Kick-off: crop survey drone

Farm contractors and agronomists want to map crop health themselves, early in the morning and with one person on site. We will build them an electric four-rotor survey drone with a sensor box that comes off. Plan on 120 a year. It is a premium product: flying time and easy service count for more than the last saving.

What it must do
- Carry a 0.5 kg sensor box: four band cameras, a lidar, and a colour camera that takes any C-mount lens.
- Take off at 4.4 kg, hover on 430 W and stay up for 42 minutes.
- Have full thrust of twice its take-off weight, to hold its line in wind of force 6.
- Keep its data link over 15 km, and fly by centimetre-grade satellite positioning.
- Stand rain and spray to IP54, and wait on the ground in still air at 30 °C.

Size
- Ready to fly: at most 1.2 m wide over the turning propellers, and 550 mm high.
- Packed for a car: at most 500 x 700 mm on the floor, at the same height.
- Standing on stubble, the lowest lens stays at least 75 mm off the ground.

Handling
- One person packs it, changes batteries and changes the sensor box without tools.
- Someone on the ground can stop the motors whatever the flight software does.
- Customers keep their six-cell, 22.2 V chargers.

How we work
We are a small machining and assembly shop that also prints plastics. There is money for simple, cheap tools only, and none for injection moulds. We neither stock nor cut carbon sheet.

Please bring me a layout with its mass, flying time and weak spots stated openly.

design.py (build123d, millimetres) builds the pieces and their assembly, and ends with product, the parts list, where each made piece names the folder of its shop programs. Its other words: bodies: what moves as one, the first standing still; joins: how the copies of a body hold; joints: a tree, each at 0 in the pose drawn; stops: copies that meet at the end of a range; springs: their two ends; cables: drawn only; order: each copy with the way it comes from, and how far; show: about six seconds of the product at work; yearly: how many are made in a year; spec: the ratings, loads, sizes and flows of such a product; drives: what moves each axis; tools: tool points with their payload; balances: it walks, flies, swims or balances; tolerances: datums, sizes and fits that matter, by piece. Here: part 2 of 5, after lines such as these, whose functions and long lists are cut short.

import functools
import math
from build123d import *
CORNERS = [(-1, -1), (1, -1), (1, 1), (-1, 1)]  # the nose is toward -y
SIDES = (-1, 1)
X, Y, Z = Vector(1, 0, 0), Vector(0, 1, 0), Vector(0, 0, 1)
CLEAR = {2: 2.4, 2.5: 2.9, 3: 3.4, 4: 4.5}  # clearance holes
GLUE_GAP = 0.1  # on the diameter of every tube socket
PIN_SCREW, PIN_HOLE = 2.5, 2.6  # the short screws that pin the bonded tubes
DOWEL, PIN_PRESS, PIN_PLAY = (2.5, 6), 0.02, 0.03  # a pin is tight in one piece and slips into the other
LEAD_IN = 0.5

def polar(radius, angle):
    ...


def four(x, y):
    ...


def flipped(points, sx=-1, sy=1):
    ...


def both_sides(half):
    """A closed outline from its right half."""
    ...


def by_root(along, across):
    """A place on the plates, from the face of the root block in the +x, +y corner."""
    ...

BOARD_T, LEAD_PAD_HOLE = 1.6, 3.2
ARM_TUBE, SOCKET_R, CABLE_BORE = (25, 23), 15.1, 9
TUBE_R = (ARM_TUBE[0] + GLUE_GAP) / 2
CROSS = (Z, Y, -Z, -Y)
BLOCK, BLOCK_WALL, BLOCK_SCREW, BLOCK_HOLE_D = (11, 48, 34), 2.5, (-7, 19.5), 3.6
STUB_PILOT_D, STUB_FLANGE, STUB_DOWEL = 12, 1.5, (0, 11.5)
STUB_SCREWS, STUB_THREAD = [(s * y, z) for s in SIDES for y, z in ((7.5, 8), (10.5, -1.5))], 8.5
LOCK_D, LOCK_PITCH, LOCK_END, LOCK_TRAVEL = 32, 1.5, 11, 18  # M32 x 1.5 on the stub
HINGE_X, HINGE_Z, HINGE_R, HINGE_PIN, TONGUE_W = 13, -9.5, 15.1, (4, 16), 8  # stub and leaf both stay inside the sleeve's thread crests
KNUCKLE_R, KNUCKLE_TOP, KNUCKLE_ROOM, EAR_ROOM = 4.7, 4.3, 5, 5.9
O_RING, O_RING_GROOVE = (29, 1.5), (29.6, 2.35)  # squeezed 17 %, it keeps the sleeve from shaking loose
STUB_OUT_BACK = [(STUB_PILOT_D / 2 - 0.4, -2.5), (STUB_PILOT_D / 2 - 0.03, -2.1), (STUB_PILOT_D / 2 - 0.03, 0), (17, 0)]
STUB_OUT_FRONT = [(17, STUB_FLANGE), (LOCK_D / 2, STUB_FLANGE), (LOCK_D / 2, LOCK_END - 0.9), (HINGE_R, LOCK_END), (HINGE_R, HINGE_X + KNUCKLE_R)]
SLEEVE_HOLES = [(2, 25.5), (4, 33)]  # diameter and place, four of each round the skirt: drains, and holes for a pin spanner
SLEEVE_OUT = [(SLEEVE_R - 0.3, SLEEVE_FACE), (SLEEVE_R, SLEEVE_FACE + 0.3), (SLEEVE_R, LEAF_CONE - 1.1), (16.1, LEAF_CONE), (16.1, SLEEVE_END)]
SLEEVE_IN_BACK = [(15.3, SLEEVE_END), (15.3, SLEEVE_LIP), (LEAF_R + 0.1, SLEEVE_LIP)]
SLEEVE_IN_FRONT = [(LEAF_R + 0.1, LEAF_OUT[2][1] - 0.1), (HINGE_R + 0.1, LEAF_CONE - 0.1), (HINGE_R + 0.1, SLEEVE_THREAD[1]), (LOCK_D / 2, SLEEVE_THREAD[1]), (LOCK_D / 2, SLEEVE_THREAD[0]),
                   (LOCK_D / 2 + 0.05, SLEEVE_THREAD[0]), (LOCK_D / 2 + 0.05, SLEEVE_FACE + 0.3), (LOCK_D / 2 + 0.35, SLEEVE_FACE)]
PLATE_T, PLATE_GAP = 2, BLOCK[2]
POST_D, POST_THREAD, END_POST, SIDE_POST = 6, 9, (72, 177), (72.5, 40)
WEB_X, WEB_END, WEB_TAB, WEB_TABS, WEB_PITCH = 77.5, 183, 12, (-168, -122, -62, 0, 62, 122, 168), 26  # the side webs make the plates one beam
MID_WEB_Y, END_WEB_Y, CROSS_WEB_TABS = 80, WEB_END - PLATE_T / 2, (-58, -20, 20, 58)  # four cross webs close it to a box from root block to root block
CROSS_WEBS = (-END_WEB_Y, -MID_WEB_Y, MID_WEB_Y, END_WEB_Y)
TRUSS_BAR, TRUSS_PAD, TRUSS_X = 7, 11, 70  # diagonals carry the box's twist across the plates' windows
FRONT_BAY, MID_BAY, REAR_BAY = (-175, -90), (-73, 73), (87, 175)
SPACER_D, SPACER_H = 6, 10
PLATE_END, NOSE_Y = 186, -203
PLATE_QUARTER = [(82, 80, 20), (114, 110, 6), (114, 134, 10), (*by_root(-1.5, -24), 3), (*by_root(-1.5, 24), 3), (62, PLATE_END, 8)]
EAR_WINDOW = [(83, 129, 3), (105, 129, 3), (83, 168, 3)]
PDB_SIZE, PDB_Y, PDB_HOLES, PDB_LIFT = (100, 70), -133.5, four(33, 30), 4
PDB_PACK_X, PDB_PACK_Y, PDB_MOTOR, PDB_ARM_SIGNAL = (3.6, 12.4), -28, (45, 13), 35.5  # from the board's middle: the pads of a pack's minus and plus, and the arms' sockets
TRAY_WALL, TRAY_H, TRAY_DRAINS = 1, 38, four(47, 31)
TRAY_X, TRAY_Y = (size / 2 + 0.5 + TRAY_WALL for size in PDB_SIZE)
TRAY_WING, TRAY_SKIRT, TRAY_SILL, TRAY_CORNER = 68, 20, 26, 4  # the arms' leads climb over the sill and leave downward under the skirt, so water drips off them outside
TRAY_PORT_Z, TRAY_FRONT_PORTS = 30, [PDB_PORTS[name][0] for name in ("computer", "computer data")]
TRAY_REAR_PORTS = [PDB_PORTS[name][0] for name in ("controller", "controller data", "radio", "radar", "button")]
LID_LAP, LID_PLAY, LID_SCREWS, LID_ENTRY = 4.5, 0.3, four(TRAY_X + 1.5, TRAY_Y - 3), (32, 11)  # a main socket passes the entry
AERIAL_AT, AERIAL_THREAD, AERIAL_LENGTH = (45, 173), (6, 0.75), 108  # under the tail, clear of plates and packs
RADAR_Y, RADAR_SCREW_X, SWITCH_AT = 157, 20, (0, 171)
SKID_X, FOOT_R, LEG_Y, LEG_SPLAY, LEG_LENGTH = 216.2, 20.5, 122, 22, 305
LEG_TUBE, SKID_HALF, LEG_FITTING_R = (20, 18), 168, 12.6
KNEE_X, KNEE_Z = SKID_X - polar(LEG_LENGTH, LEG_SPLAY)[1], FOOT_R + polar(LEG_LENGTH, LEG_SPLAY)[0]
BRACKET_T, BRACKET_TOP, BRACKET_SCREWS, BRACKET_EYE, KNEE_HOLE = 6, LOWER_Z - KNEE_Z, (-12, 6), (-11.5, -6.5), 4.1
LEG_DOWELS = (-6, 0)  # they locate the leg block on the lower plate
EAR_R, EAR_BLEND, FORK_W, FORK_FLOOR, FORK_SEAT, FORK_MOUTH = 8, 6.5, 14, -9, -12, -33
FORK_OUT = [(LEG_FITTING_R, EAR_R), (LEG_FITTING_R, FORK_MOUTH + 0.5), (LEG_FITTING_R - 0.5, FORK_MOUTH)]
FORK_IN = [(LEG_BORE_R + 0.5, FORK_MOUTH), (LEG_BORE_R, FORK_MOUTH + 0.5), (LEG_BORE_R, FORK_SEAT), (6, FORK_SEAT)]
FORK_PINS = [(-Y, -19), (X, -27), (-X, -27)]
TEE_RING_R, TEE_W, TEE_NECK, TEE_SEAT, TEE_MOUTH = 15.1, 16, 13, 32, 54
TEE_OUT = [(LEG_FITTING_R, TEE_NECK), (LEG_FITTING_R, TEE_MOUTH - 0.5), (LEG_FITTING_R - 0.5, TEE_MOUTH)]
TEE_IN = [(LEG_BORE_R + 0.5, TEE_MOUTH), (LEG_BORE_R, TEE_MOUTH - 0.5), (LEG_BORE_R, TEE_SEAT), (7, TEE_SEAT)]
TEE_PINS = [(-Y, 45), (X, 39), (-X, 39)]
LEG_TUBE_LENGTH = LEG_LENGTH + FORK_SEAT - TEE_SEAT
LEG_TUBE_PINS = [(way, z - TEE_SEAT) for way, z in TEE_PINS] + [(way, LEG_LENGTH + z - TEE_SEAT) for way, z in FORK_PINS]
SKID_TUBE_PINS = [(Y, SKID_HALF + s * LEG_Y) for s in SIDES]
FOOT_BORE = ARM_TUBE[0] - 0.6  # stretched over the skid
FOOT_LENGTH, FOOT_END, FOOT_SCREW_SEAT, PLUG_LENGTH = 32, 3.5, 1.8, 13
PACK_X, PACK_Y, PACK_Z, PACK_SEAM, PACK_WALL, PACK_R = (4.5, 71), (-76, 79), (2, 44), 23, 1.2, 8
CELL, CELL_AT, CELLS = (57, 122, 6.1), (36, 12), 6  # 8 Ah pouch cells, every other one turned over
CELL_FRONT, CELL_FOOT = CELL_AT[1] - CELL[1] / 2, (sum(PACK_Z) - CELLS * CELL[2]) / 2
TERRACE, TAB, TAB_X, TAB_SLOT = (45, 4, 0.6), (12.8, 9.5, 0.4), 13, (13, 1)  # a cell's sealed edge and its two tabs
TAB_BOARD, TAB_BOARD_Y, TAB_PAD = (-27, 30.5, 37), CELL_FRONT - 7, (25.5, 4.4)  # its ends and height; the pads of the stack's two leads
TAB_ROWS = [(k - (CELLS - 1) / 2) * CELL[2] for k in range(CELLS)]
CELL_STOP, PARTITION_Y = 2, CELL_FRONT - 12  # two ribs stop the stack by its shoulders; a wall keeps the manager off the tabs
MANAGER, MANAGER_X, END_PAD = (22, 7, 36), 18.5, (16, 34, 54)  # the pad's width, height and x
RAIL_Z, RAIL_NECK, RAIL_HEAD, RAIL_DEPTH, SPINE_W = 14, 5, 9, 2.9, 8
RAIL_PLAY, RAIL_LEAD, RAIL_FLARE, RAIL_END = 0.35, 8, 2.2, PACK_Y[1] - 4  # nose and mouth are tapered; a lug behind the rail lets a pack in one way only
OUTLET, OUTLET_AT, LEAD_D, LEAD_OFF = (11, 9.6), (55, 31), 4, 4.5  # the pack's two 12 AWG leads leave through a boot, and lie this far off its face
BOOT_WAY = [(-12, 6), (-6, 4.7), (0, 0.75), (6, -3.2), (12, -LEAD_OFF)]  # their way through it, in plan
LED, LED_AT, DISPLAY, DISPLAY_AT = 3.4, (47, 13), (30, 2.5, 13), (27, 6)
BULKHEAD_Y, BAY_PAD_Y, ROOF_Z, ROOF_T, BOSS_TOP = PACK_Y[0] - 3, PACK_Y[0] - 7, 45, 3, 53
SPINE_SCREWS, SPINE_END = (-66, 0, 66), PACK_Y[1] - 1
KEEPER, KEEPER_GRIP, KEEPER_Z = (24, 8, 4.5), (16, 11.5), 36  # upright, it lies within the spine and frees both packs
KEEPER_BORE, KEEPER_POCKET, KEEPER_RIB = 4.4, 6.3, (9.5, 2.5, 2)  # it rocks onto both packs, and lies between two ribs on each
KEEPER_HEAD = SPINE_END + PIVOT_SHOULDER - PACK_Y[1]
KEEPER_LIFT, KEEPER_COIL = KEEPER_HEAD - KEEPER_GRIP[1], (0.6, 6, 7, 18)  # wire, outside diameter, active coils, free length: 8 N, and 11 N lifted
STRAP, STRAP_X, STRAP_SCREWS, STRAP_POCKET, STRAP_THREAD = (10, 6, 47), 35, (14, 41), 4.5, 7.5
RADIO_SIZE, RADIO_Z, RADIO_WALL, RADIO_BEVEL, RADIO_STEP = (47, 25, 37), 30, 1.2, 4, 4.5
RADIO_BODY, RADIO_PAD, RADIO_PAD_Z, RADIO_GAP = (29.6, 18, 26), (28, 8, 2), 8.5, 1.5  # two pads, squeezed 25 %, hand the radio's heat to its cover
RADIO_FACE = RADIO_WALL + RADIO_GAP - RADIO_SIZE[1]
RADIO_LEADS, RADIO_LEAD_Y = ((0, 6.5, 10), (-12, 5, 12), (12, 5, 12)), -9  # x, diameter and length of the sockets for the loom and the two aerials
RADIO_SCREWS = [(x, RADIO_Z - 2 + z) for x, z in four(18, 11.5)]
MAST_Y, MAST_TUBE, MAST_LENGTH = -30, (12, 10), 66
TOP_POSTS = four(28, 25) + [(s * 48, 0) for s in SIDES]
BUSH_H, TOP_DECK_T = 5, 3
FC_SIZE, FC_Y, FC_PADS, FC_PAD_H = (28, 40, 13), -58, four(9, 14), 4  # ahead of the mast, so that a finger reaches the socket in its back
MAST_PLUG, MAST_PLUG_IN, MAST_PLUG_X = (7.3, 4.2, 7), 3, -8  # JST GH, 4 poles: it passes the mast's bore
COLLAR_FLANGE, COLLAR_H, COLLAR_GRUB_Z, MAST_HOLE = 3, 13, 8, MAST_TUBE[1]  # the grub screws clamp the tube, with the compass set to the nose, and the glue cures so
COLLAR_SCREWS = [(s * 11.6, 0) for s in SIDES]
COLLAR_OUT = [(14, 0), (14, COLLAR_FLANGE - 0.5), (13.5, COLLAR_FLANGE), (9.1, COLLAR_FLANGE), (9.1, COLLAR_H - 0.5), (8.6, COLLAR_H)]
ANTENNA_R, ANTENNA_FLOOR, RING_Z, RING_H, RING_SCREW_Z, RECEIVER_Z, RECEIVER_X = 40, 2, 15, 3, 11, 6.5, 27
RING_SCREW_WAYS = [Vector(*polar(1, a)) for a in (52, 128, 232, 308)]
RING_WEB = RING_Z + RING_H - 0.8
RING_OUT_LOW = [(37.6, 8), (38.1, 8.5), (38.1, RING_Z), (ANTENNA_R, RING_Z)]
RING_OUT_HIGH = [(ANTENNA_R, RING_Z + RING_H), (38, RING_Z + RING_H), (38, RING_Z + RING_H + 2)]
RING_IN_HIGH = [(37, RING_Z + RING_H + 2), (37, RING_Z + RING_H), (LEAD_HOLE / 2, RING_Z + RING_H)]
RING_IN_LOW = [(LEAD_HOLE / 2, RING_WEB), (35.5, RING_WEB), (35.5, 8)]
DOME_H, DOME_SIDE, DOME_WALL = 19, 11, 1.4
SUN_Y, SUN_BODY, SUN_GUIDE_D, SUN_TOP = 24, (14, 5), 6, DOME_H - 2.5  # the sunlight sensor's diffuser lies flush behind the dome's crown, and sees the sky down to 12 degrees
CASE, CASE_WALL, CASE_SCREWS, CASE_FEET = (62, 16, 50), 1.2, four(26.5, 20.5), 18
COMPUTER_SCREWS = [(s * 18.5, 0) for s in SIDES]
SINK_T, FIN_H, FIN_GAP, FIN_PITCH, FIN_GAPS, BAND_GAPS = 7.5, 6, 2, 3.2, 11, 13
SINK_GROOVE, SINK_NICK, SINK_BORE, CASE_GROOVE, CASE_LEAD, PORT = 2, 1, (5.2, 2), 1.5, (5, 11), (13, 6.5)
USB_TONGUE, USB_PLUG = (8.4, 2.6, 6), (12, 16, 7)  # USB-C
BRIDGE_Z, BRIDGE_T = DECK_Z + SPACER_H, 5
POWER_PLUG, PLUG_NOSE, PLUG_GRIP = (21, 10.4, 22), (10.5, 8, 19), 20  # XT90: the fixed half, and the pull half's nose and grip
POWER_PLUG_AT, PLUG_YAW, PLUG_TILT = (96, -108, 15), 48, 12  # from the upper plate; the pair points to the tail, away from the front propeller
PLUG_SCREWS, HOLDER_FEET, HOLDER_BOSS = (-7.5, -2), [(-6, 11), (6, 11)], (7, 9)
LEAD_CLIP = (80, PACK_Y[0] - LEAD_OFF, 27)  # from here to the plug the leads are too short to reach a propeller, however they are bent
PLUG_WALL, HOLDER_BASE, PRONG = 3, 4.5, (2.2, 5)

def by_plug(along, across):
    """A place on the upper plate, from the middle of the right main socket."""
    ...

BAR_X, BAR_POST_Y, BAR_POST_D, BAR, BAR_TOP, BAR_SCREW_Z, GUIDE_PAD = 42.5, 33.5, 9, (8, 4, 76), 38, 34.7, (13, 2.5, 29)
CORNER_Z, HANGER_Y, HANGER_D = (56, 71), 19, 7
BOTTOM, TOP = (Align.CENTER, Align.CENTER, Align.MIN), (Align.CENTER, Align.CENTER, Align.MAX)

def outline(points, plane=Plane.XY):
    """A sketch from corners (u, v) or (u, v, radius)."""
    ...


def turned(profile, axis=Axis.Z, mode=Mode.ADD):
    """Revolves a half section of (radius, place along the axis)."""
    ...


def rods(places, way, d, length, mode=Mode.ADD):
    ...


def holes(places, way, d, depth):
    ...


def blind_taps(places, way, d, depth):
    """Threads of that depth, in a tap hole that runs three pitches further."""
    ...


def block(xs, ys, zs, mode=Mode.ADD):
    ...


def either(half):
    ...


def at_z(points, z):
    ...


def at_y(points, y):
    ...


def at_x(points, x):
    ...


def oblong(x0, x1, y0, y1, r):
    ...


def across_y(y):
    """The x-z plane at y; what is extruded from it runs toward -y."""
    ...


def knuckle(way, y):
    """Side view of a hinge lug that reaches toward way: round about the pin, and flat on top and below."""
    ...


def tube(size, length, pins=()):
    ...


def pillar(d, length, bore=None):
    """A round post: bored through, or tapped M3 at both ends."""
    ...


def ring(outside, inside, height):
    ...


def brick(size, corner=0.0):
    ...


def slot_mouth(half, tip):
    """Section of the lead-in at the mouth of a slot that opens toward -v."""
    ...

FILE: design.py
def make_hinge_stub():
    with BuildPart() as tongue:
        back, top = HINGE_X - EAR_ROOM, HINGE_Z + KNUCKLE_R + 0.3
        block((-5, HINGE_X), either(20), either(20))
        block((back, 20), either(20), (-20, HINGE_Z), Mode.SUBTRACT)
        for y in (20, -TONGUE_W / 2):  # room for the leaf's ears
            extrude(outline([(back, -20), (20, -20), (20, top), (back, top, 2.5)], across_y(y)), 20 - TONGUE_W / 2, mode=Mode.SUBTRACT)
        extrude(knuckle(1, TONGUE_W / 2), TONGUE_W)
    with BuildPart() as part:
        turned(STUB_OUT_BACK + STUB_OUT_FRONT + [(CABLE_BORE / 2, STUB_OUT_FRONT[-1][1]), (CABLE_BORE / 2, STUB_OUT_BACK[0][1])], Axis.X)
        add(tongue.part, mode=Mode.INTERSECT)
        root, width = O_RING_GROOVE[0] / 2, O_RING_GROOVE[1]
        turned([(root, STUB_FLANGE), (LOCK_D, STUB_FLANGE), (LOCK_D, STUB_FLANGE + width), (root, STUB_FLANGE + width)], Axis.X, Mode.SUBTRACT)
        holes([(HINGE_X, -20, HINGE_Z)], Y, HINGE_PIN[0] - PIN_PRESS, 40)
        blind_taps(at_x(STUB_SCREWS, 0), X, 3, STUB_THREAD)
        holes(at_x([STUB_DOWEL], 0), X, DOWEL[0] - PIN_PRESS, HINGE_X)
    return part.part


def make_lock_sleeve():
    """A union nut: screwed onto the stub, it pulls the leaf's cone home and the two faces together; slid back, it frees the hinge. Thread and cone are greased."""
    with BuildPart() as part:
        turned(SLEEVE_OUT + SLEEVE_IN_BACK + SLEEVE_IN_FRONT, Axis.X)
        for d, x in SLEEVE_HOLES:
            for way in CROSS:
                holes([(x, 0, 0)], way, d, 20)
    return part.part


def make_root_block():
    deep, wide, high = BLOCK
    with BuildPart() as part:
        extrude(outline(oblong(*either(wide / 2), *either(high / 2), 2.5), Plane.YZ), -deep)
        pocket = [(16.3, 15.7, 3.3), (16.3, 6, 1), (22.7, 6, 3.3), (22.7, -6, 3.3), (16.3, -6, 1), (16.3, -15.7, 3.3)]
        extrude(outline(both_sides(pocket), Plane.YZ.offset(-BLOCK_WALL)), -deep, mode=Mode.SUBTRACT)
        holes([(0, 0, 0)], -X, STUB_PILOT_D, BLOCK_WALL)
        holes(at_x(STUB_SCREWS, 0), -X, CLEAR[3], BLOCK_WALL)
        holes(at_x([STUB_DOWEL], 0), -X, DOWEL[0] + PIN_PLAY, BLOCK_WALL)
        holes(at_x([(s * BLOCK_SCREW[1], z) for s in SIDES for z in (-12, 0, 12)], 0), -X, BLOCK_HOLE_D, BLOCK_WALL + 0.5)
        for way in (Z, -Z):
            blind_taps([Vector(BLOCK_SCREW[0], s * BLOCK_SCREW[1]) - way * high / 2 for s in SIDES], way, 3, 7)
    return part.part


# ================================================================ centre frame
BLOCK_HOLES = [p for s in SIDES for p in four(*by_root(BLOCK_SCREW[0], s * BLOCK_SCREW[1]))]
LEG_HOLES = [p for x in BRACKET_SCREWS for p in four(round(KNEE_X + x, 2), LEG_Y)]
LEG_DOWEL_HOLES = [p for x in LEG_DOWELS for p in four(round(KNEE_X + x, 2), LEG_Y)]
AERIAL_HOLES = [(s * AERIAL_AT[0], AERIAL_AT[1]) for s in SIDES]
POST_HOLES = four(*END_POST) + four(*SIDE_POST)
HANGER_HOLES = four(BAR_X, HANGER_Y)
PDB_PLACES = [(x, PDB_Y + y) for x, y in PDB_HOLES]
CASE_HOLES = [(s * CASE_FEET, NOSE_Y + CASE[1] / 2) for s in SIDES]
RADAR_HOLES = [(s * RADAR_SCREW_X, RADAR_Y) for s in SIDES]
HOLDER_HOLES = [(s * x, y) for s in SIDES for x, y in (by_plug(*foot) for foot in HOLDER_FEET)]
BAY_HOLES = [(0, y) for y in SPINE_SCREWS] + [(s * STRAP_X, BAY_PAD_Y - STRAP[1] / 2) for s in SIDES]


def truss(bays, bars, pads, gussets=()):
    """The windows that are left of the bays between the bars, each given once and mirrored in x, and the pads (place, diameter) round the screws."""
    with BuildSketch() as windows:
        for low, high in bays:
            with Locations((0, (low + high) / 2)):
                Rectangle(2 * TRUSS_X, high - low)
        for start, end, width in bars + [(*flipped(bar[:2]), bar[2]) for bar in bars]:
            SlotCenterPoint((Vector(start) + Vector(end)) / 2, end, width, mode=Mode.SUBTRACT)
        for corners in gussets:
            add(outline(corners), mode=Mode.SUBTRACT)
        for place, d in pads:
            with Locations(place):
                Circle(d / 2, mode=Mode.SUBTRACT)
        fillet(windows.vertices(), 2)
    return windows.sketch


REAR_DIAGONAL = ((WEB_X, MID_WEB_Y), (0, END_WEB_Y + 2), TRUSS_BAR)
POST_PADS = [(place, TRUSS_PAD + 3) for place in POST_HOLES]


def main_plate(nose, bays, windows, screws, others):
    with BuildPart() as part:
        extrude(outline(both_sides(nose + flipped(PLATE_QUARTER, 1, -1)[::-1] + PLATE_QUARTER)), PLATE_T)
        extrude(bays, PLATE_T, mode=Mode.SUBTRACT)
        for window in windows + [flipped(EAR_WINDOW, *corner) for corner in CORNERS]:
            extrude(outline(window), PLATE_T, mode=Mode.SUBTRACT)
        with BuildSketch():
            with Locations(*[(s * WEB_X, y) for s in SIDES for y in WEB_TABS]):
                SlotOverall(WEB_TAB + 2.6, PLATE_T + 0.3, rotation=90)
            with Locations(*[(x, y) for y in CROSS_WEBS for x in CROSS_WEB_TABS]):
                SlotOverall(WEB_TAB + 2.6, PLATE_T + 0.3)
        extrude(amount=PLATE_T, mode=Mode.SUBTRACT)
        holes(at_z(BLOCK_HOLES + LEG_HOLES + POST_HOLES + screws, 0), Z, CLEAR[3], PLATE_T)
        for place, d in others:
            holes([(*place, 0)], Z, d, PLATE_T)
    return part.part


def make_lower_plate():
    nose = [(CASE[0] / 2, NOSE_Y, 3), (CASE[0] / 2, -PLATE_END, 3)]
    x, y = (1.7 * v for v in PDB_HOLES[2])
    bars = [((x, PDB_Y - y), (-x, PDB_Y + y), TRUSS_BAR), REAR_DIAGONAL]
    bars += [((WEB_X, 0), (-TRUSS_X, s * MID_WEB_Y), TRUSS_BAR) for s in SIDES]
    pads = [(place, TRUSS_PAD) for place in PDB_PLACES + HANGER_HOLES + RADAR_HOLES] + [(place, TRUSS_PAD + 3) for place in AERIAL_HOLES] + POST_PADS
    gussets = [[(s * BAR_X, -HANGER_Y), (s * WEB_X, 0), (s * BAR_X, HANGER_Y)] for s in SIDES]  # they carry the payload
    port = oblong(*either(PORT[0] / 2 + 0.5), NOSE_Y + 4, NOSE_Y + 12, 2)
    others = [(p, PIN_HOLE) for p in LEG_DOWEL_HOLES] + [(p, AERIAL_THREAD[0] + 0.2) for p in AERIAL_HOLES]
    return main_plate(nose, truss((FRONT_BAY, MID_BAY, REAR_BAY), bars, pads, gussets), [port], HANGER_HOLES + PDB_PLACES + CASE_HOLES + RADAR_HOLES + BAY_HOLES[-2:], others)


def make_upper_plate():
    x, y = TRAY_WING + 2, TRAY_Y + 2
    hatch = both_sides([(x, PDB_Y - y, 6), (x, PDB_Y + y, 6), (28, PDB_Y + y, 2), (28, -84, 4)])  # the power board's lid fills it; the radio's and controller's leads pass behind that
    bars = [((WEB_X, -MID_WEB_Y), (-WEB_X, MID_WEB_Y), TRUSS_BAR), REAR_DIAGONAL]
    bars += [((0, y), (0, math.copysign(MID_WEB_Y, y)), TRUSS_PAD) for y in SPINE_SCREWS if y]
    pads = [((0, 0), TRUSS_PAD + 3), (SWITCH_AT, TRUSS_PAD + 7)] + POST_PADS
    return main_plate([], truss((MID_BAY, REAR_BAY), bars, pads), [hatch], BAY_HOLES + HOLDER_HOLES, [(SWITCH_AT, 8.2)])


def make_frame_post():
    return pillar(POST_D, PLATE_GAP)


def web(end, tabs, bays, windows=()):
    """A truss that lies flat, with the frame's height along y."""
    half, inside = PLATE_GAP / 2, PLATE_GAP / 2 - 4
    with BuildPart() as part:
        with BuildSketch():
            Rectangle(2 * end, PLATE_GAP)
            with Locations(*[(x, 0) for x in tabs]):
                RectangleRounded(WEB_TAB, PLATE_GAP + 2 * PLATE_T, 0.7)
        extrude(amount=PLATE_T)
        holes([(x + dx, y, 0) for x in tabs for dx, y in four(WEB_TAB / 2, half)], Z, 2.5, PLATE_T)  # relief at the tabs' roots
        for k in range(-bays, bays + 1):
            x, up = k * WEB_PITCH, (-1) ** k * inside
            extrude(outline([(x - 20, -up, 2), (x + 20, -up, 2), (x, up, 2)]), PLATE_T, mode=Mode.SUBTRACT)
        for window in windows:
            extrude(outline(window), PLATE_T, mode=Mode.SUBTRACT)
    return part.part


def make_side_web():
    return web(WEB_END, WEB_TABS, 5, [oblong(s * 155, s * 175, -9, 9, 5) for s in SIDES])  # the arm's leads and plugs pass these windows


def make_cross_web():
    return web(WEB_X - PLATE_T / 2 - 0.1, CROSS_WEB_TABS, 2)


def make_leg_block():
    """Stands between the plates over a leg bracket, and hands the leg's moment to both."""
    low, high = BRACKET_SCREWS
    with BuildPart() as part:
        block((low - 3.2, high + 3.2), either(BRACKET_T / 2), (0, PLATE_GAP))
        extrude(outline(oblong(low + 3.2, high - 3.2, 3, PLATE_GAP - 3, 3.3), across_y(BRACKET_T / 2)), BRACKET_T, mode=Mode.SUBTRACT)
        holes([(x, 0, 0) for x in BRACKET_SCREWS], Z, CLEAR[3], PLATE_GAP)
        holes([(x, 0, 0) for x in LEG_DOWELS], Z, DOWEL[0] - PIN_PRESS, DOWEL[1])
    return part.part


def make_gold_spacer():
    return pillar(SPACER_D, SPACER_H, CLEAR[3])


def make_power_board():
    with BuildPart() as part:
        extrude(outline(oblong(*either(PDB_SIZE[0] / 2), *either(PDB_SIZE[1] / 2), 3)), BOARD_T)
        holes(at_z(PDB_HOLES, 0), Z, 3.2, BOARD_T)
        holes([(s * x, PDB_PACK_Y, 0) for s in SIDES for x in PDB_PACK_X], Z, LEAD_PAD_HOLE, BOARD_T)
    return part.part


def make_board_tray():
    """With its lid it shuts rain and spray out from the power board; what condenses in it drains at its corners."""
    w, h, r = TRAY_X - TRAY_WALL, TRAY_Y - TRAY_WALL, CASE_LEAD[0] / 2
    with BuildPart() as part:
        for inset, mode in ((0, Mode.ADD), (TRAY_WALL, Mode.SUBTRACT)):
            extrude(outline(oblong(*either(TRAY_WING - inset), *either(TRAY_Y - inset), TRAY_CORNER - inset), Plane.XY.offset(TRAY_SKIRT)), TRAY_H - TRAY_SKIRT, mode=mode)
        block(either(TRAY_X), either(TRAY_Y), (0, TRAY_SILL))
        block(either(w), either(h), (TRAY_WALL, TRAY_H), Mode.SUBTRACT)
        rods(at_z(LID_SCREWS, TRAY_SILL), Z, 5.5, TRAY_H - TRAY_SILL)
        holes(at_z(LID_SCREWS, TRAY_H), -Z, 1.7, TRAY_H - TRAY_SILL)
        rods(at_z(PDB_HOLES, 0), Z, 6.5, PDB_LIFT)
        holes(at_z(PDB_HOLES + TRAY_DRAINS, 0), Z, CLEAR[3], PDB_LIFT)
        for s, ports in ((-1, TRAY_FRONT_PORTS), (1, TRAY_REAR_PORTS)):  # open upward, so that finished leads drop in; the lid's rim covers them
            holes([(x, s * h, TRAY_PORT_Z) for x in ports], s * Y, 2 * r, TRAY_WALL)
            for x in ports:
                block((x - r + 0.5, x + r - 0.5), (s * h, s * TRAY_Y), (TRAY_PORT_Z, TRAY_H), Mode.SUBTRACT)
    return part.part


def make_board_lid():
    """Its underside lies on z = 0."""
    with BuildPart() as part:
        for outset, top, mode in ((LID_PLAY + TRAY_WALL, TRAY_WALL, Mode.ADD), (LID_PLAY, 0, Mode.SUBTRACT)):
            extrude(outline(oblong(*either(TRAY_WING + outset), *either(TRAY_Y + outset), TRAY_CORNER + outset), Plane.XY.offset(-LID_LAP)), LID_LAP + top, mode=mode)
        holes(at_z(LID_SCREWS, 0), Z, 2.5, TRAY_WALL)
        extrude(outline(oblong(*either(LID_ENTRY[0] / 2), PDB_PACK_Y - LID_ENTRY[1] / 2, PDB_PACK_Y + LID_ENTRY[1] / 2, 2)), TRAY_WALL, mode=Mode.SUBTRACT)
    return part.part

def make_entry_grommet():
    """Split along its holes, it closes round the four pack leads."""
    with BuildPart() as part:
        for outset, low, high in ((1, TRAY_WALL, TRAY_WALL + 1.5), (0, 0, TRAY_WALL), (0.5, -1, 0)):
            extrude(outline(oblong(*either(LID_ENTRY[0] / 2 + outset), *either(LID_ENTRY[1] / 2 + outset), 2 + outset), Plane.XY.offset(low)), high - low)
        holes([(s * x, 0, -1) for s in SIDES for x in PDB_PACK_X], Z, LEAD_D, 5)
    return part.part


def make_aerial():
    r = AERIAL_THREAD[0] / 2
    with BuildPart() as part:
        turned([(0, 7), (r, 7), (r, 0), (4.5, 0), (4.5, -14), (3.5, -16), (2.8, -AERIAL_LENGTH, 2), (0, -AERIAL_LENGTH)])
    return part.part


def make_radar():
    with BuildPart() as part:
        Box(50, 36, 12, align=TOP)
        fillet(part.edges().filter_by(Axis.Z), 5)
        chamfer(part.edges().group_by(Axis.Z)[0], 2)
        holes([(s * RADAR_SCREW_X, 0, 0) for s in SIDES], -Z, 3, 6)
    return part.part


# ================================================================ landing gear
def make_leg_bracket():
    def by_leg(across):
        a, b = polar(-FORK_FLOOR, LEG_SPLAY - 90), polar(across, LEG_SPLAY)
        return a[0] + b[0], a[1] + b[1]

    with BuildPart() as part:
        side = [(-17, BRACKET_TOP), (11, BRACKET_TOP), (17, 9, 6), (*by_leg(14), 2), (*by_leg(-18), 5), (-17, -3, 5)]
        extrude(outline(side, across_y(BRACKET_T / 2)), BRACKET_T)
        extrude(outline([(-13.5, 6, 2.5), (13.5, 6, 2.5), (9, 21, 2.5), (-13.5, 21, 2.5)], across_y(BRACKET_T / 2)), BRACKET_T, mode=Mode.SUBTRACT)
        holes([(0, BRACKET_T / 2, 0)], -Y, KNEE_HOLE, BRACKET_T)
        holes(at_y([BRACKET_EYE], BRACKET_T / 2), -Y, 3, BRACKET_T)  # takes accessories; a screw blanks it
        holes([(x, 0, BRACKET_TOP) for x in BRACKET_SCREWS], -Z, 3, 10)
    return part.part


def make_leg_fork():
    half = BRACKET_T / 2 + 0.03
    with BuildPart() as ears:
        with BuildSketch(across_y(FORK_W / 2)):
            Rectangle(2 * (EAR_R + EAR_BLEND), -FORK_MOUTH, align=(Align.CENTER, Align.MAX))
            with Locations(*[(s * (EAR_R + EAR_BLEND), FORK_FLOOR) for s in SIDES]):
                SlotOverall(30, 2 * EAR_BLEND, rotation=90, align=(Align.MIN, Align.CENTER), mode=Mode.SUBTRACT)
            Circle(EAR_R)
        extrude(amount=FORK_W)
        block(either(20), either(20), (FORK_MOUTH, FORK_FLOOR - 1))
    with BuildPart() as part:
        turned([(0, EAR_R)] + FORK_OUT + FORK_IN + [(FORK_IN[-1][0], FORK_FLOOR + 1), (0, FORK_FLOOR + 1)])
        add(ears.part, mode=Mode.INTERSECT)
        block(either(20), either(half), (FORK_FLOOR, 20), Mode.SUBTRACT)  # the bracket bears on its floor
        extrude(outline(flipped(slot_mouth(half, -EAR_R), 1, -1), Plane.YZ), 20, both=True, mode=Mode.SUBTRACT)
        holes([(0, 0, 0)], -Y, KNEE_HOLE, FORK_W)
        holes([(0, 0, 0)], Y, 4, FORK_W)
        for way, z in FORK_PINS:
            holes([(0, 0, z)], way, PIN_SCREW, 20)
    return part.part


def make_skid_tee():
    with BuildPart() as part:
        with BuildSketch(across_y(TEE_W / 2)) as side:
            Circle(TEE_RING_R)
            Rectangle(2 * LEG_FITTING_R, TEE_NECK, align=(Align.CENTER, Align.MIN))
            fillet([v for v in side.vertices() if abs(abs(v.X) - LEG_FITTING_R) < 0.01 and v.Y < TEE_NECK - 1], 6.5)
        extrude(amount=TEE_W)
        turned([(0, TEE_NECK)] + TEE_OUT + TEE_IN + [(TEE_IN[-1][0], TEE_SEAT - 5), (0, TEE_SEAT - 5)])
        for s in SIDES:
            block(either(20), (s * TEE_W / 2, s * 20), (0, TEE_SEAT - 1.5), Mode.SUBTRACT)
        extrude(outline(oblong(-8.8, 8.8, 15, TEE_SEAT - 3, 3.3), across_y(20)), 40, mode=Mode.SUBTRACT)
        mouth = [(TUBE_R, TEE_W / 2 - LEAD_IN), (TUBE_R + LEAD_IN, TEE_W / 2), (0, TEE_W / 2)]
        revolve(outline(flipped(mouth, 1, -1)[::-1] + mouth), Axis.Y, mode=Mode.SUBTRACT)
        for way, z in TEE_PINS + [(-Z, 0)]:
            holes([(0, 0, z)], way, PIN_SCREW, 20)
    return part.part


def make_leg_tube():
    return tube(LEG_TUBE, LEG_TUBE_LENGTH, LEG_TUBE_PINS)


def make_skid_tube():
    return tube(ARM_TUBE, 2 * SKID_HALF, SKID_TUBE_PINS)


def make_foot():
    with BuildPart() as part:
        turned([(1.6, FOOT_SCREW_SEAT), (3.2, FOOT_SCREW_SEAT), (3.4, 0.6), (15.5, 0.6), (16.5, 0), (FOOT_R, 0, 3), (FOOT_R, FOOT_LENGTH, 1),
                (FOOT_BORE / 2, FOOT_LENGTH), (FOOT_BORE / 2, FOOT_END), (1.6, FOOT_END)])
        with BuildSketch(Plane.XY.offset(FOOT_END)) as cells:  # air cells that cushion the landing
            Circle(FOOT_R - 1.9)
            Circle(FOOT_BORE / 2 + 1.3, mode=Mode.SUBTRACT)
            with PolarLocations(FOOT_R / 2, 8):
                Rectangle(FOOT_R, 1.4, mode=Mode.SUBTRACT)
            fillet(cells.vertices(), 1)
        extrude(amount=FOOT_LENGTH, mode=Mode.SUBTRACT)
        for z in (9, 15, 21):
            turned([(FOOT_R + 0.1, z - 0.9), (FOOT_R - 0.35, z), (FOOT_R + 0.1, z + 0.9)], mode=Mode.SUBTRACT)
    return part.part


def make_skid_plug():
    r = ARM_TUBE[1] / 2 - 0.18
    with BuildPart() as part:
        turned([(1.15, 0), (r, 0), (r, PLUG_LENGTH - 0.6), (r - 0.6, PLUG_LENGTH), (r - 1.6, PLUG_LENGTH), (r - 1.6, 2), (3.5, 2), (3.5, PLUG_LENGTH), (1.15, PLUG_LENGTH)])
    return part.part


# ================================================================ batteries
def pack_body(inset):
    with BuildPart() as part:
        block((PACK_X[0] + inset, PACK_X[1] - inset), (PACK_Y[0] + inset, PACK_Y[1] - inset), (PACK_Z[0] + inset, PACK_Z[1] - inset))
        outer, front = part.faces().sort_by(Axis.X)[-1], part.faces().sort_by(Axis.Y)[0]
        fillet(outer.edges() + front.edges().filter_by(Axis.X), PACK_R - inset)
    return part.part


def dovetail(play, flare=0.0, depth=RAIL_DEPTH):
    x, neck, head = PACK_X[0], RAIL_NECK / 2 + play + flare, RAIL_HEAD / 2 + 2 * play + flare
    return [(x + 0.5, RAIL_Z - neck), (x + 0.5, RAIL_Z + neck), (x - 0.7, RAIL_Z + neck), (x - depth - play, RAIL_Z + head), (x - depth - play, RAIL_Z - head), (x - 0.7, RAIL_Z - neck)]


def rail(stations, side=1, mode=Mode.ADD):
    """stations: (y, section) along a dovetail."""
    loft([outline(flipped(section, side), across_y(y)) for y, section in stations], ruled=True, mode=mode)


def pack_shell(low, high, lip):
    """The case between two heights. The lower half has a lip inside the upper one."""
    with BuildPart() as part:
        add(pack_body(0))
        add(pack_body(PACK_WALL), mode=Mode.SUBTRACT)
        block((0, 100), either(100), (low, high), Mode.INTERSECT)
        x, y = PACK_X[0], PACK_Y[0]
        extrude(outline([(x, y), (x + 0.8, y), (x, y + 0.8)]), PACK_Z[1], mode=Mode.SUBTRACT)  # lead-in
        if lip:
            for inset, z0, z1 in ((PACK_WALL / 2, high - 2, high), (PACK_WALL + 0.25, high, high + 2)):
                for step, mode in ((inset, Mode.ADD), (PACK_WALL + 1.15, Mode.SUBTRACT)):
                    x0, x1, y0, y1 = PACK_X[0] + step, PACK_X[1] - step, PACK_Y[0] + step, PACK_Y[1] - step
                    extrude(outline([(x0, y0), (x1, y0, PACK_R - step), (x1, y1, PACK_R - step), (x0, y1)], Plane.XY.offset(z0)), z1 - z0, mode=mode)
        with BuildPart():
            stop, ribs = (CELL_FRONT - 0.3 - CELL_STOP, CELL_FRONT - 0.3), (low, high) if lip else (low + 2.3, high)
            for s in SIDES:
                block((CELL_AT[0] + s * (TERRACE[0] / 2 + 0.5), CELL_AT[0] + s * CELL[0]), stop, ribs)
            z, way = (PACK_Z[0], 1) if lip else (PACK_Z[1], -1)
            for y in (TAB_BOARD_Y + 0.3, TAB_BOARD_Y - BOARD_T - 1.5):  # a groove for the tab board's edge
                block((CELL_AT[0] - 4, CELL_AT[0] + 4), (y, y + 1.2), (z, z + way * 4.5))
            add(pack_body(PACK_WALL / 2), mode=Mode.INTERSECT)
    return part.part


@functools.cache
def make_pack_tray_right():
    with BuildPart() as part:
        add(pack_shell(0, PACK_SEAM, True))
        front, back = PACK_Y
        rail([(front + 1, dovetail(0, -2, RAIL_DEPTH / 2)), (front + RAIL_LEAD, dovetail(0)), (back, dovetail(0))])
        block((0.3, PACK_X[0] + 0.5), (RAIL_END + 0.3, back), (RAIL_Z - 8.5, RAIL_Z + 8.5))  # the lug
        runner = [(front + PACK_R, 0), (back - RAIL_LEAD, 0), (back, PACK_Z[0]), (back, PACK_Z[0] + 0.5), (front + PACK_R, PACK_Z[0] + 0.5), (front + PACK_R / 2, PACK_Z[0] + 1.3)]
        extrude(outline(runner, Plane.YZ.offset(58)), 3)
        inside, (x0, x1), foot = PACK_X[0] + PACK_WALL, (MANAGER_X + s * MANAGER[0] / 2 for s in SIDES), (sum(PACK_Z) - MANAGER[2]) / 2
        block((x0, x1), (PARTITION_Y, PARTITION_Y + PACK_WALL), (PACK_Z[0] + 0.5, foot + MANAGER[2]))
        block((inside, x0), (PARTITION_Y, PARTITION_Y + PACK_WALL), (PACK_Z[0] + 0.5, PACK_SEAM))
        block((MANAGER_X - 3, MANAGER_X + 3), (PARTITION_Y - MANAGER[1], PARTITION_Y), (PACK_Z[0] + 0.5, foot))  # the manager stands on it
        block((inside, x0), (PARTITION_Y, CELL_FRONT), (DISPLAY_AT[1] + 10, DISPLAY_AT[1] + 13), Mode.SUBTRACT)  # for the display's lead
        block((LED_AT[0] - LED / 2, LED_AT[0] + LED / 2), (front, front + 3), (LED_AT[1] - LED / 2, LED_AT[1] + LED / 2), Mode.SUBTRACT)  # the charge lamp closes it
        block([DISPLAY_AT[0] + s * (DISPLAY[0] / 2 - 2) for s in SIDES], (back - 3, back), (DISPLAY_AT[1] + 2, DISPLAY_AT[1] + DISPLAY[2] - 2), Mode.SUBTRACT)  # the display's window
    return part.part


@functools.cache
def make_pack_lid_right():
    x, z = OUTLET_AT
    with BuildPart() as part:
        add(pack_shell(PACK_SEAM, 100, False))
        block((x - OUTLET[0] / 2, x + OUTLET[0] / 2), (PACK_Y[0], PACK_Y[0] + 3), (z - OUTLET[1] / 2, z + OUTLET[1] / 2), Mode.SUBTRACT)
        for s in SIDES:
            flank = KEEPER_Z + s * (KEEPER[1] / 2 + 0.4)
            block((PACK_X[0], PACK_X[0] + KEEPER_RIB[0]), (PACK_Y[1], PACK_Y[1] + KEEPER_RIB[1]), (flank, flank + s * KEEPER_RIB[2]))
    return part.part


def other_hand(piece):
    with BuildPart() as part:
        add(mirror(piece, Plane.YZ, mode=Mode.PRIVATE))
    return part.part


def make_pack_tray_left():
    return other_hand(make_pack_tray_right())


def make_pack_lid_left():
    return other_hand(make_pack_lid_right())


def make_cell():
    with BuildPart() as part:
        add(brick(CELL, 1))
        front, middle = -CELL[1] / 2, CELL[2] / 2
        for x, (wide, long, thick) in ((0, TERRACE), (-TAB_X, TAB), (TAB_X, TAB)):
            block((x - wide / 2, x + wide / 2), (front - long, front), (middle - thick / 2, middle + thick / 2))
    return part.part


def make_tab_board():
    """The tabs are soldered into its slots; its copper puts the cells in series and brings out the balance taps."""
    with BuildPart() as part:
        extrude(outline(oblong(*TAB_BOARD[:2], *either(TAB_BOARD[2] / 2), 2)), BOARD_T)
        with BuildSketch():
            with Locations(*[(s * TAB_X, y) for s in SIDES for y in TAB_ROWS]):
                SlotOverall(*TAB_SLOT)
        extrude(amount=BOARD_T, mode=Mode.SUBTRACT)
        holes([(TAB_PAD[0], s * TAB_PAD[1], 0) for s in SIDES], Z, LEAD_PAD_HOLE, BOARD_T)
    return part.part


def make_charge_lamp():
    """Its flange is bonded inside the pack's wall, whose outer face lies on y = 0."""
    with BuildPart() as part:
        block(either(LED / 2 - 0.05), (0, PACK_WALL), either(LED / 2 - 0.05))
        block(either(3), (PACK_WALL, PACK_WALL + 1.6), either(3))
    return part.part


def make_lead_boot():
    """Snaps into the pack's face, which lies on y = 0, and clamps the leads, which leave toward +x. They slide through the lid until it is on."""
    w, h = OUTLET[0] / 2, OUTLET[1] / 2
    with BuildPart() as part:
        extrude(outline(oblong(*either(w + 1), *either(h + 1), 2.5), across_y(0)), LEAD_OFF + 3)
        extrude(outline(oblong(-LEAD_OFF - 3, 3 - LEAD_OFF, *either(LEAD_D + 1), 2), Plane.YZ), BOOT_WAY[-1][0] - 0.5)
        block(either(w), (0, PACK_WALL), either(h))
        block(either(w + 0.5), (PACK_WALL, PACK_WALL + 1), either(h + 0.5))
        with BuildSketch():
            with BuildLine():
                Spline(*BOOT_WAY, tangents=(X, X))
            trace(line_width=LEAD_D)
        extrude(amount=LEAD_D, both=True, mode=Mode.SUBTRACT)
    return part.part


def make_battery_bay():
    """Spine, bulkhead and roof in one: the packs slide in from the tail."""
    front, back = PACK_Y
    with BuildPart() as part:
        extrude(outline(both_sides([(SPINE_W / 2, front), (SPINE_W / 2, SPINE_END - 2), (SPINE_W / 2 - 0.5, SPINE_END)])), ROOF_Z + ROOF_T)
        block(either(SPINE_W), (RAIL_END, back), (0, PACK_SEAM), Mode.SUBTRACT)  # room for the packs' lugs
        for s in SIDES:
            rail([(front, dovetail(RAIL_PLAY)), (RAIL_END - RAIL_LEAD, dovetail(RAIL_PLAY)), (RAIL_END, dovetail(RAIL_PLAY, RAIL_FLARE))], s, Mode.SUBTRACT)
        for y0, y1 in ((-71, -29), (-24, 18), (23, 65)):
            extrude(outline(oblong(y0, y1, 22, ROOF_Z - 2, 4), Plane.YZ), SPINE_W, both=True, mode=Mode.SUBTRACT)
        for y0, y1 in zip(SPINE_SCREWS, SPINE_SCREWS[1:]):
            extrude(outline(oblong(y0 + 6, y1 - 6, -5, 5.5, 4), Plane.YZ), SPINE_W, both=True, mode=Mode.SUBTRACT)
        block(either(STRAP_X + STRAP[0] / 2), (BULKHEAD_Y, front), (0, ROOF_Z + ROOF_T))
        extrude(outline(oblong(-26, 26, -3, 10, 3), across_y(front)), 3, mode=Mode.SUBTRACT)
        block(either(SPINE_W / 2 - 2.7), (BULKHEAD_Y, front), (0, 12))
        roof = [(40, front), (36, MAST_Y - 24, 6), (56, MAST_Y - 5, 4), (56, MAST_Y + 5, 4), (33, MAST_Y + 32, 5)]
        extrude(outline(both_sides(roof), Plane.XY.offset(ROOF_Z)), ROOF_T)
        for s in SIDES:
            block((s * (STRAP_X - STRAP[0] / 2), s * (STRAP_X + STRAP[0] / 2)), (BAY_PAD_Y, front), (0, ROOF_Z + ROOF_T))
            holes([(s * STRAP_X, BAY_PAD_Y, z) for z in STRAP_SCREWS], Y, 4, 7)
            block((s * 9, s * 12), (BULKHEAD_Y + RADIO_FACE + RADIO_BODY[1], BULKHEAD_Y), [RADIO_Z + z for z in either(RADIO_BODY[2] / 2)])  # the radio's seat
            window = [(s * 17, MAST_Y - 16, 3), (s * 30, MAST_Y - 16, 3), (s * 41, MAST_Y, 3), (s * 30, MAST_Y + 16, 3), (s * 17, MAST_Y + 16, 3)]
            extrude(outline(window, Plane.XY.offset(ROOF_Z)), ROOF_T, mode=Mode.SUBTRACT)
        posts = [(x, MAST_Y + y) for x, y in TOP_POSTS]
        rods(at_z(posts, ROOF_Z), Z, 10, BOSS_TOP - ROOF_Z)
        holes(at_z(posts, BOSS_TOP), -Z, 4, 6)
        reach = RADIO_SIZE[1] - RADIO_WALL
        rods(at_y(RADIO_SCREWS, BULKHEAD_Y), -Y, 5.5, reach)
        holes(at_y(RADIO_SCREWS, BULKHEAD_Y - reach), Y, 1.7, 10)
        holes([(0, y, 0) for y in SPINE_SCREWS], Z, 4, 7)
        holes([(0, SPINE_END, KEEPER_Z)], -Y, 4, 7)
    return part.part


def make_bay_strap():
    with BuildPart() as part:
        Box(*STRAP, align=BOTTOM)
        holes([(0, -STRAP[1] / 2, z) for z in STRAP_SCREWS], Y, CLEAR[3], STRAP[1])
        extrude(outline(oblong(-2.6, 2.6, 19, 36, 2.5), across_y(STRAP[1] / 2)), STRAP_POCKET, mode=Mode.SUBTRACT)
        blind_taps([(0, 0, 0)], Z, 3, STRAP_THREAD)
    return part.part


def make_pack_keeper():
    """A captive turn-button. Its spring presses both packs home; it turns only when it is pulled back off their ribs."""
    with BuildPart() as part:
        for long, high in ((KEEPER[0], KEEPER[2]), KEEPER_GRIP):
            with BuildSketch():
                SlotOverall(long, KEEPER[1])
            extrude(amount=high)
        holes([(0, 0, 0)], Z, KEEPER_BORE, KEEPER[2])
        holes([(0, 0, KEEPER[2])], Z, KEEPER_POCKET, KEEPER_GRIP[1])
    return part.part


def make_keeper_spring():
    return ring(KEEPER_COIL[1], KEEPER_COIL[1] - 2 * KEEPER_COIL[0], KEEPER_HEAD - KEEPER[2])


# ================================================================ radio, top deck and mast
def make_radio_cover():
    """The radio's heat sink: in still air at 30 C it holds the radio to 75 C. Its open back lies on y = 0."""
    w, deep, h = RADIO_SIZE[0] / 2, RADIO_SIZE[1], RADIO_SIZE[2] / 2
    with BuildPart() as part:
        extrude(outline(oblong(-w, w, -h, h, 3), across_y(0)), deep)
        extrude(outline([(-deep, h), (-deep, h - RADIO_BEVEL), (RADIO_BEVEL - deep, h)], Plane.YZ), w, both=True, mode=Mode.SUBTRACT)
        for top, depth in ((h - RADIO_WALL, deep - RADIO_STEP), (h - RADIO_STEP, deep - RADIO_WALL)):  # a step behind the bevel
            extrude(outline(oblong(*either(w - RADIO_WALL), RADIO_WALL - h, top, 3.5), across_y(0)), depth, mode=Mode.SUBTRACT)
        holes([(x, -deep, z - RADIO_Z) for x, z in RADIO_SCREWS], Y, 2.5, RADIO_WALL)
        extrude(outline(oblong(-6, 6, -3.5, 3.5, 2.5), across_y(-deep)), -RADIO_WALL, mode=Mode.SUBTRACT)  # USB-C
        for x, d, _ in RADIO_LEADS:  # notches
            block((x - d / 2 - 0.3, x + d / 2 + 0.3), (0, RADIO_LEAD_Y - d / 2 - 0.3), (-h, RADIO_WALL - h), Mode.SUBTRACT)
    return part.part


def make_radio():
    wide, deep, high = RADIO_BODY
    with BuildPart() as part:
        block(either(wide / 2), (RADIO_FACE, RADIO_FACE + deep), either(high / 2))
        block(either(4.5), (RADIO_FACE, 0.5 - RADIO_SIZE[1]), either(1.7))
        block(either(USB_TONGUE[0] / 2), (-RADIO_SIZE[1], USB_TONGUE[2] - RADIO_SIZE[1]), either(USB_TONGUE[1] / 2), Mode.SUBTRACT)
        for x, d, length in RADIO_LEADS:
            rods([(x, RADIO_LEAD_Y, -high / 2)], -Z, d, length)
    return part.part


def make_flight_controller():
    with BuildPart() as part:
        Box(*FC_SIZE, align=BOTTOM)
        fillet(part.edges().filter_by(Axis.Z), 3)
        chamfer(part.edges().group_by(Axis.Z)[-1], 2)
        with Locations((MAST_PLUG_X, FC_SIZE[1] / 2, FC_SIZE[2] / 2)):
            Box(MAST_PLUG[0] - 0.04, 2 * MAST_PLUG_IN, MAST_PLUG[1], mode=Mode.SUBTRACT)
    return part.part


def make_sunlight_sensor():
    """Hangs under the ground plane, which lies on z = 0; its light guide ends in a diffuser."""
    (d, high), top = SUN_BODY, RING_Z + RING_H + SUN_TOP - RING_WEB
    with BuildPart() as part:
        turned([(0, -high), (d / 2, -high), (d / 2, 0), (SUN_GUIDE_D / 2, 0), (SUN_GUIDE_D / 2, top, 0.5), (0, top)])
    return part.part


def make_top_deck():
    with BuildPart() as part:
        extrude(outline(both_sides([(31, -31, 6), (56, 0, 6), (31, 31, 6)])), TOP_DECK_T)
        for s in SIDES:
            extrude(outline([(s * 17, -20, 2.5), (s * 27, -20, 2.5), (s * 43, 0, 2.5), (s * 27, 20, 2.5), (s * 17, 20, 2.5)]), TOP_DECK_T, mode=Mode.SUBTRACT)
        holes(at_z(TOP_POSTS, 0), Z, CLEAR[3], TOP_DECK_T)
        holes(at_z(COLLAR_SCREWS, 0), Z, CLEAR[2.5], TOP_DECK_T)
        holes([(0, 0, 0)], Z, MAST_HOLE, TOP_DECK_T)
    return part.part


def make_mast_collar():
    bore = (MAST_TUBE[0] + GLUE_GAP) / 2
    with BuildPart() as part:
        turned(COLLAR_OUT + [(bore + LEAD_IN, COLLAR_H), (bore, COLLAR_H - LEAD_IN), (bore, 0)])
        holes(at_z(COLLAR_SCREWS, 0), Z, CLEAR[2.5], COLLAR_FLANGE)
        holes([(-10, 0, COLLAR_GRUB_Z)], X, 3, 20)
    return part.part


def make_mast_tube():
    return tube(MAST_TUBE, MAST_LENGTH)


def make_antenna_base():
    r = ANTENNA_R
    with BuildPart() as part:
        turned([(MAST_HOLE / 2, 0), (16, 0), (r - 2, 4), (r, 6), (r, RING_Z), (r - 1.7, RING_Z), (r - 1.7, 7), (r - 3, 5.7), (16, ANTENNA_FLOOR), (MAST_HOLE / 2, ANTENNA_FLOOR)])
        feet = [(s * RECEIVER_X, 0, 1) for s in SIDES]
        rods(feet, Z, 7, RECEIVER_Z - 1)
        holes(feet, Z, CLEAR[2.5], RECEIVER_Z)
        holes(at_z(COLLAR_SCREWS, 0), Z, CLEAR[2.5], ANTENNA_FLOOR)
        for way in RING_SCREW_WAYS:
            holes([way * (r - 3) + Z * RING_SCREW_Z], way, CLEAR[2.5], 4)
    return part.part


def make_ground_ring():
    """The green ring; its web is the antenna's ground plane."""
    with BuildPart() as part:
        turned(RING_OUT_LOW + RING_OUT_HIGH + RING_IN_HIGH + RING_IN_LOW)
        holes([(0, SUN_Y, RING_WEB)], Z, SUN_GUIDE_D + 0.2, 1)
        for way in RING_SCREW_WAYS:
            holes([way * 30 + Z * RING_SCREW_Z], way, 2.5, 10)
    return part.part


def make_dome():
    with BuildPart() as part:
        for inset, mode in ((0, Mode.ADD), (DOME_WALL, Mode.SUBTRACT)):
            r, side, top = ANTENNA_R - 0.3 - inset, DOME_SIDE - inset / 2, DOME_H - inset
            with BuildSketch(Plane.XZ) as half:
                with BuildLine():
                    Polyline((0, top), (0, 0), (r, 0), (r - 1, side + 1))
                    TangentArc((0, top), (r - 1, side + 1), tangent=(1, 0))
                make_face()
                fillet(half.vertices().sort_by_distance((r, side, 0))[0], 5 - inset)
            revolve(axis=Axis.Z, mode=mode)
        holes([(0, SUN_Y, 0)], Z, SUN_GUIDE_D + 0.3, DOME_H)
    return part.part


def make_receiver():
    with BuildPart() as part:
        extrude(outline(oblong(-31, 31, -14, 14, 5)), BOARD_T)
        block(either(12), either(9), (0, 4.5))
        Box(MAST_PLUG[0] - 0.04, MAST_PLUG[1], 2 * MAST_PLUG_IN, mode=Mode.SUBTRACT)
        feet = [(s * RECEIVER_X, 0, 0) for s in SIDES]
        rods(feet, Z, 5.5, 5)
        holes(feet, Z, 2.5, 5)
    return part.part


def make_patch_antenna():
    with BuildPart() as part:
        Box(40, 40, 4, align=BOTTOM)
        Box(27, 27, 8, align=BOTTOM)
    return part.part


# ================================================================ nose
FIN_PLACES = [(k - (FIN_GAPS - 1) / 2) * FIN_PITCH for k in range(FIN_GAPS)]
BAND_PLACES = [(k - (BAND_GAPS - 1) / 2) * FIN_PITCH for k in range(BAND_GAPS)]


def make_heat_sink():
    """Its back lies on y = 0."""
    w, h = CASE[0] / 2, CASE[2] / 2
    tips = (-SINK_T, FIN_H - SINK_T)
    with BuildPart() as part:
        extrude(outline(oblong(-w, w, -h, h, 3), across_y(0)), SINK_T)
        with BuildSketch(across_y(-SINK_T)):  # they stop short of two ribs in the middle
            for s in SIDES:
                with Locations(*[(s * (FIN_PITCH + w / 2), z) for z in FIN_PLACES]):
                    SlotCenterToCenter(w, FIN_GAP)
        extrude(amount=-FIN_H, mode=Mode.SUBTRACT)
        for x in BAND_PLACES:
            block((x - FIN_GAP / 2, x + FIN_GAP / 2), (-SINK_T, (SINK_NICK if x else SINK_GROOVE) - SINK_T), either(h), Mode.SUBTRACT)
            for s in SIDES if x else ():
                block((x - FIN_GAP / 2, x + FIN_GAP / 2), tips, (s * FIN_PLACES[-1], s * h), Mode.SUBTRACT)
        holes(at_y(CASE_SCREWS, 0), -Y, CLEAR[2.5], SINK_T)
        holes(at_y(CASE_SCREWS, -SINK_T), Y, *SINK_BORE)
    return part.part


def make_computer_case():
    """Its open face lies on y = 0."""
    w, deep, h = CASE[0] / 2, CASE[1], CASE[2] / 2
    with BuildPart() as part:
        extrude(outline(oblong(-w, w, -h, h, 3), across_y(deep)), deep)
        room = [(15, CASE_WALL - h, 2.5), (15, 7.5 - h, 1.5), (w - CASE_WALL, 7.5 - h, 2.5), (w - CASE_WALL, h - 7.5, 2.5), (w - 7.5, h - 7.5, 1.5), (w - 7.5, h - 2.5, 2.5)]
        extrude(outline(both_sides(room), across_y(deep - CASE_WALL)), deep, mode=Mode.SUBTRACT)
        blind_taps(at_y(CASE_SCREWS, 0), Y, 2.5, 8)
        holes(at_y(COMPUTER_SCREWS, deep), -Y, CLEAR[2.5], CASE_WALL)
        holes([(s * CASE_FEET, deep / 2, -h) for s in SIDES], Z, 3, 9)
        for x in BAND_PLACES:
            block((x - FIN_GAP / 2, x + FIN_GAP / 2), (0, deep), (h - CASE_GROOVE, h), Mode.SUBTRACT)
        holes([(-w, deep / 2, CASE_LEAD[1])], X, CASE_LEAD[0], 2 * w)  # supply and data leads
        extrude(outline(oblong(*either(PORT[0] / 2 + 0.1), deep / 2 - PORT[1] / 2 - 0.1, deep / 2 + PORT[1] / 2 + 0.1, 2.5), Plane.XY.offset(-h)), CASE_WALL, mode=Mode.SUBTRACT)
    return part.part


def make_computer():
    with BuildPart() as part:
        block(either(12), (0, 2), either(12))
        block(either(21), (2, 2 + BOARD_T), (-15, 16))
        block(either(15), (2, 9), (-10, 10))
        rods(at_y(COMPUTER_SCREWS, 2), Y, 5, CASE[1] - CASE_WALL - 2)
        holes(at_y(COMPUTER_SCREWS, CASE[1] - CASE_WALL), -Y, 2.5, 6)
    return part.part


def make_data_port():
    with BuildPart() as part:
        extrude(outline(oblong(*either(PORT[0] / 2), *either(PORT[1] / 2), 2.5)), -11)
        extrude(outline(oblong(-8, 8, -4, 4, 1)), 2)
        block(either(USB_TONGUE[0] / 2), either(USB_TONGUE[1] / 2), (-11, USB_TONGUE[2] - 11), Mode.SUBTRACT)
    return part.part


def make_usb_plug():
    """Right-angled; the lead leaves toward +y."""
    wide, long, high = USB_PLUG
    with BuildPart() as part:
        extrude(outline(oblong(*either(wide / 2), -4, long - 4, 3)), -high)
        block(either(USB_TONGUE[0] / 2 + 0.02), either(USB_TONGUE[1] / 2), (0, USB_TONGUE[2]))
    return part.part


def plug_place(side):
    """The middle of a main socket, from the upper plate: x points to its pull half, y to its holder's wall."""
    x, y, z = POWER_PLUG_AT
    return Pos(side * x, y, z) * Rot(0, 0, 90 + side * (PLUG_YAW - 90)) * Rot(0, -PLUG_TILT, 0) * Rot(90 - 90 * side, 0, 0)


def make_plug_bridge():
    """Guards the pack leads where they enter the power board's lid."""
    x = END_POST[0]
    with BuildPart() as part:
        with BuildSketch():
            Rectangle(2 * x, 8)
            with Locations(*[(s * x, 1.5) for s in SIDES]):
                Circle(10)
        extrude(amount=BRIDGE_T)
        for s in SIDES:
            block((s * 6, s * (x - 10)), either(2.5), (0, BRIDGE_T - 1.5), Mode.SUBTRACT)
        holes([(s * x, 0, 0) for s in SIDES], Z, CLEAR[3], BRIDGE_T)
        rods([(0, 0, 0)], Z, 9, 18)
        holes([(0, 0, 0)], Z, 6, 16)
    return part.part


@functools.cache
def make_plug_holder_right():
    """Stands on the upper plate: a wall and a shelf for the main socket, and a fork that the pack's leads snap into."""
    thick, (x, y, z), feet = POWER_PLUG[1], LEAD_CLIP, HOLDER_HOLES[2:]
    wall = Plane(by_plug(0, thick / 2), x_dir=polar(1, PLUG_YAW), z_dir=polar(1, PLUG_YAW - 90))
    with BuildPart() as part:
        extrude(outline([(-11, 0), (10, 0), (10, 7), (2, 19, 2), (-11, 17, 2)], wall), -PLUG_WALL)
        extrude(outline([(-6, 0), (10, 0), (10, 12), (-6, 12)], wall), thick - 3)
        with Locations(plug_place(1)):
            Box(*POWER_PLUG, mode=Mode.SUBTRACT)
        with BuildSketch():
            for start, end in (feet, (feet[1], (x, y))):
                SlotCenterPoint((Vector(start) + Vector(end)) / 2, end, HOLDER_BOSS[0] + 0.5)
        extrude(amount=HOLDER_BASE)
        rods(at_z(feet, 0), Z, *HOLDER_BOSS)
        holes(at_z(feet, 0), Z, 2.3, HOLDER_BOSS[1])
        holes([(plug_place(1) * Pos(along, thick / 2, 0)).position for along in PLUG_SCREWS], Vector(*polar(1, PLUG_YAW + 90)), CLEAR[2.5], PLUG_WALL)
        r, low, high = LEAD_D / 2 + 0.1, z - LEAD_D - 0.8, z + LEAD_D + 0.8
        fork = [(3, 0), (3, low - 4), (r + PRONG[0], low - 1), (r + PRONG[0], high + 2), (r + 0.3, high + 2), (r - 0.5, high + 0.6), (r, high), (r, low, 1)]
        extrude(outline(both_sides(fork), Plane((x, y, 0), x_dir=Y, z_dir=X)), PRONG[1] / 2, both=True)
    return part.part


def make_plug_holder_left():
    return other_hand(make_plug_holder_right())

def make_power_plug():
    """The fixed half; its mouth looks toward +x."""
    long, deep, high = POWER_PLUG
    with BuildPart() as part:
        Box(long, deep, high)
        chamfer(part.edges().filter_by(Axis.X), 1.2)
        block((long / 2 - PLUG_NOSE[0], long / 2), either(PLUG_NOSE[1] / 2), either(PLUG_NOSE[2] / 2), Mode.SUBTRACT)
        holes([(x, deep / 2, 0) for x in PLUG_SCREWS], -Y, 2.5, 6)
    return part.part


def make_pack_plug():
    """The pull half, on the pack's leads, in the same place as the fixed one."""
    (long, deep, high), mouth = POWER_PLUG, POWER_PLUG[0] / 2
    with BuildPart() as part:
        sections = ((0, deep, high - 1), (7, deep, high - 1), (PLUG_GRIP, LEAD_D + 3, 2 * LEAD_D + 3))
        loft([outline(oblong(*either(y / 2), *either(z / 2), 2), Plane.YZ.offset(mouth + x)) for x, y, z in sections], ruled=True)
        block((mouth - PLUG_NOSE[0], mouth), either(PLUG_NOSE[1] / 2), either(PLUG_NOSE[2] / 2 + 0.02))
    return part.part
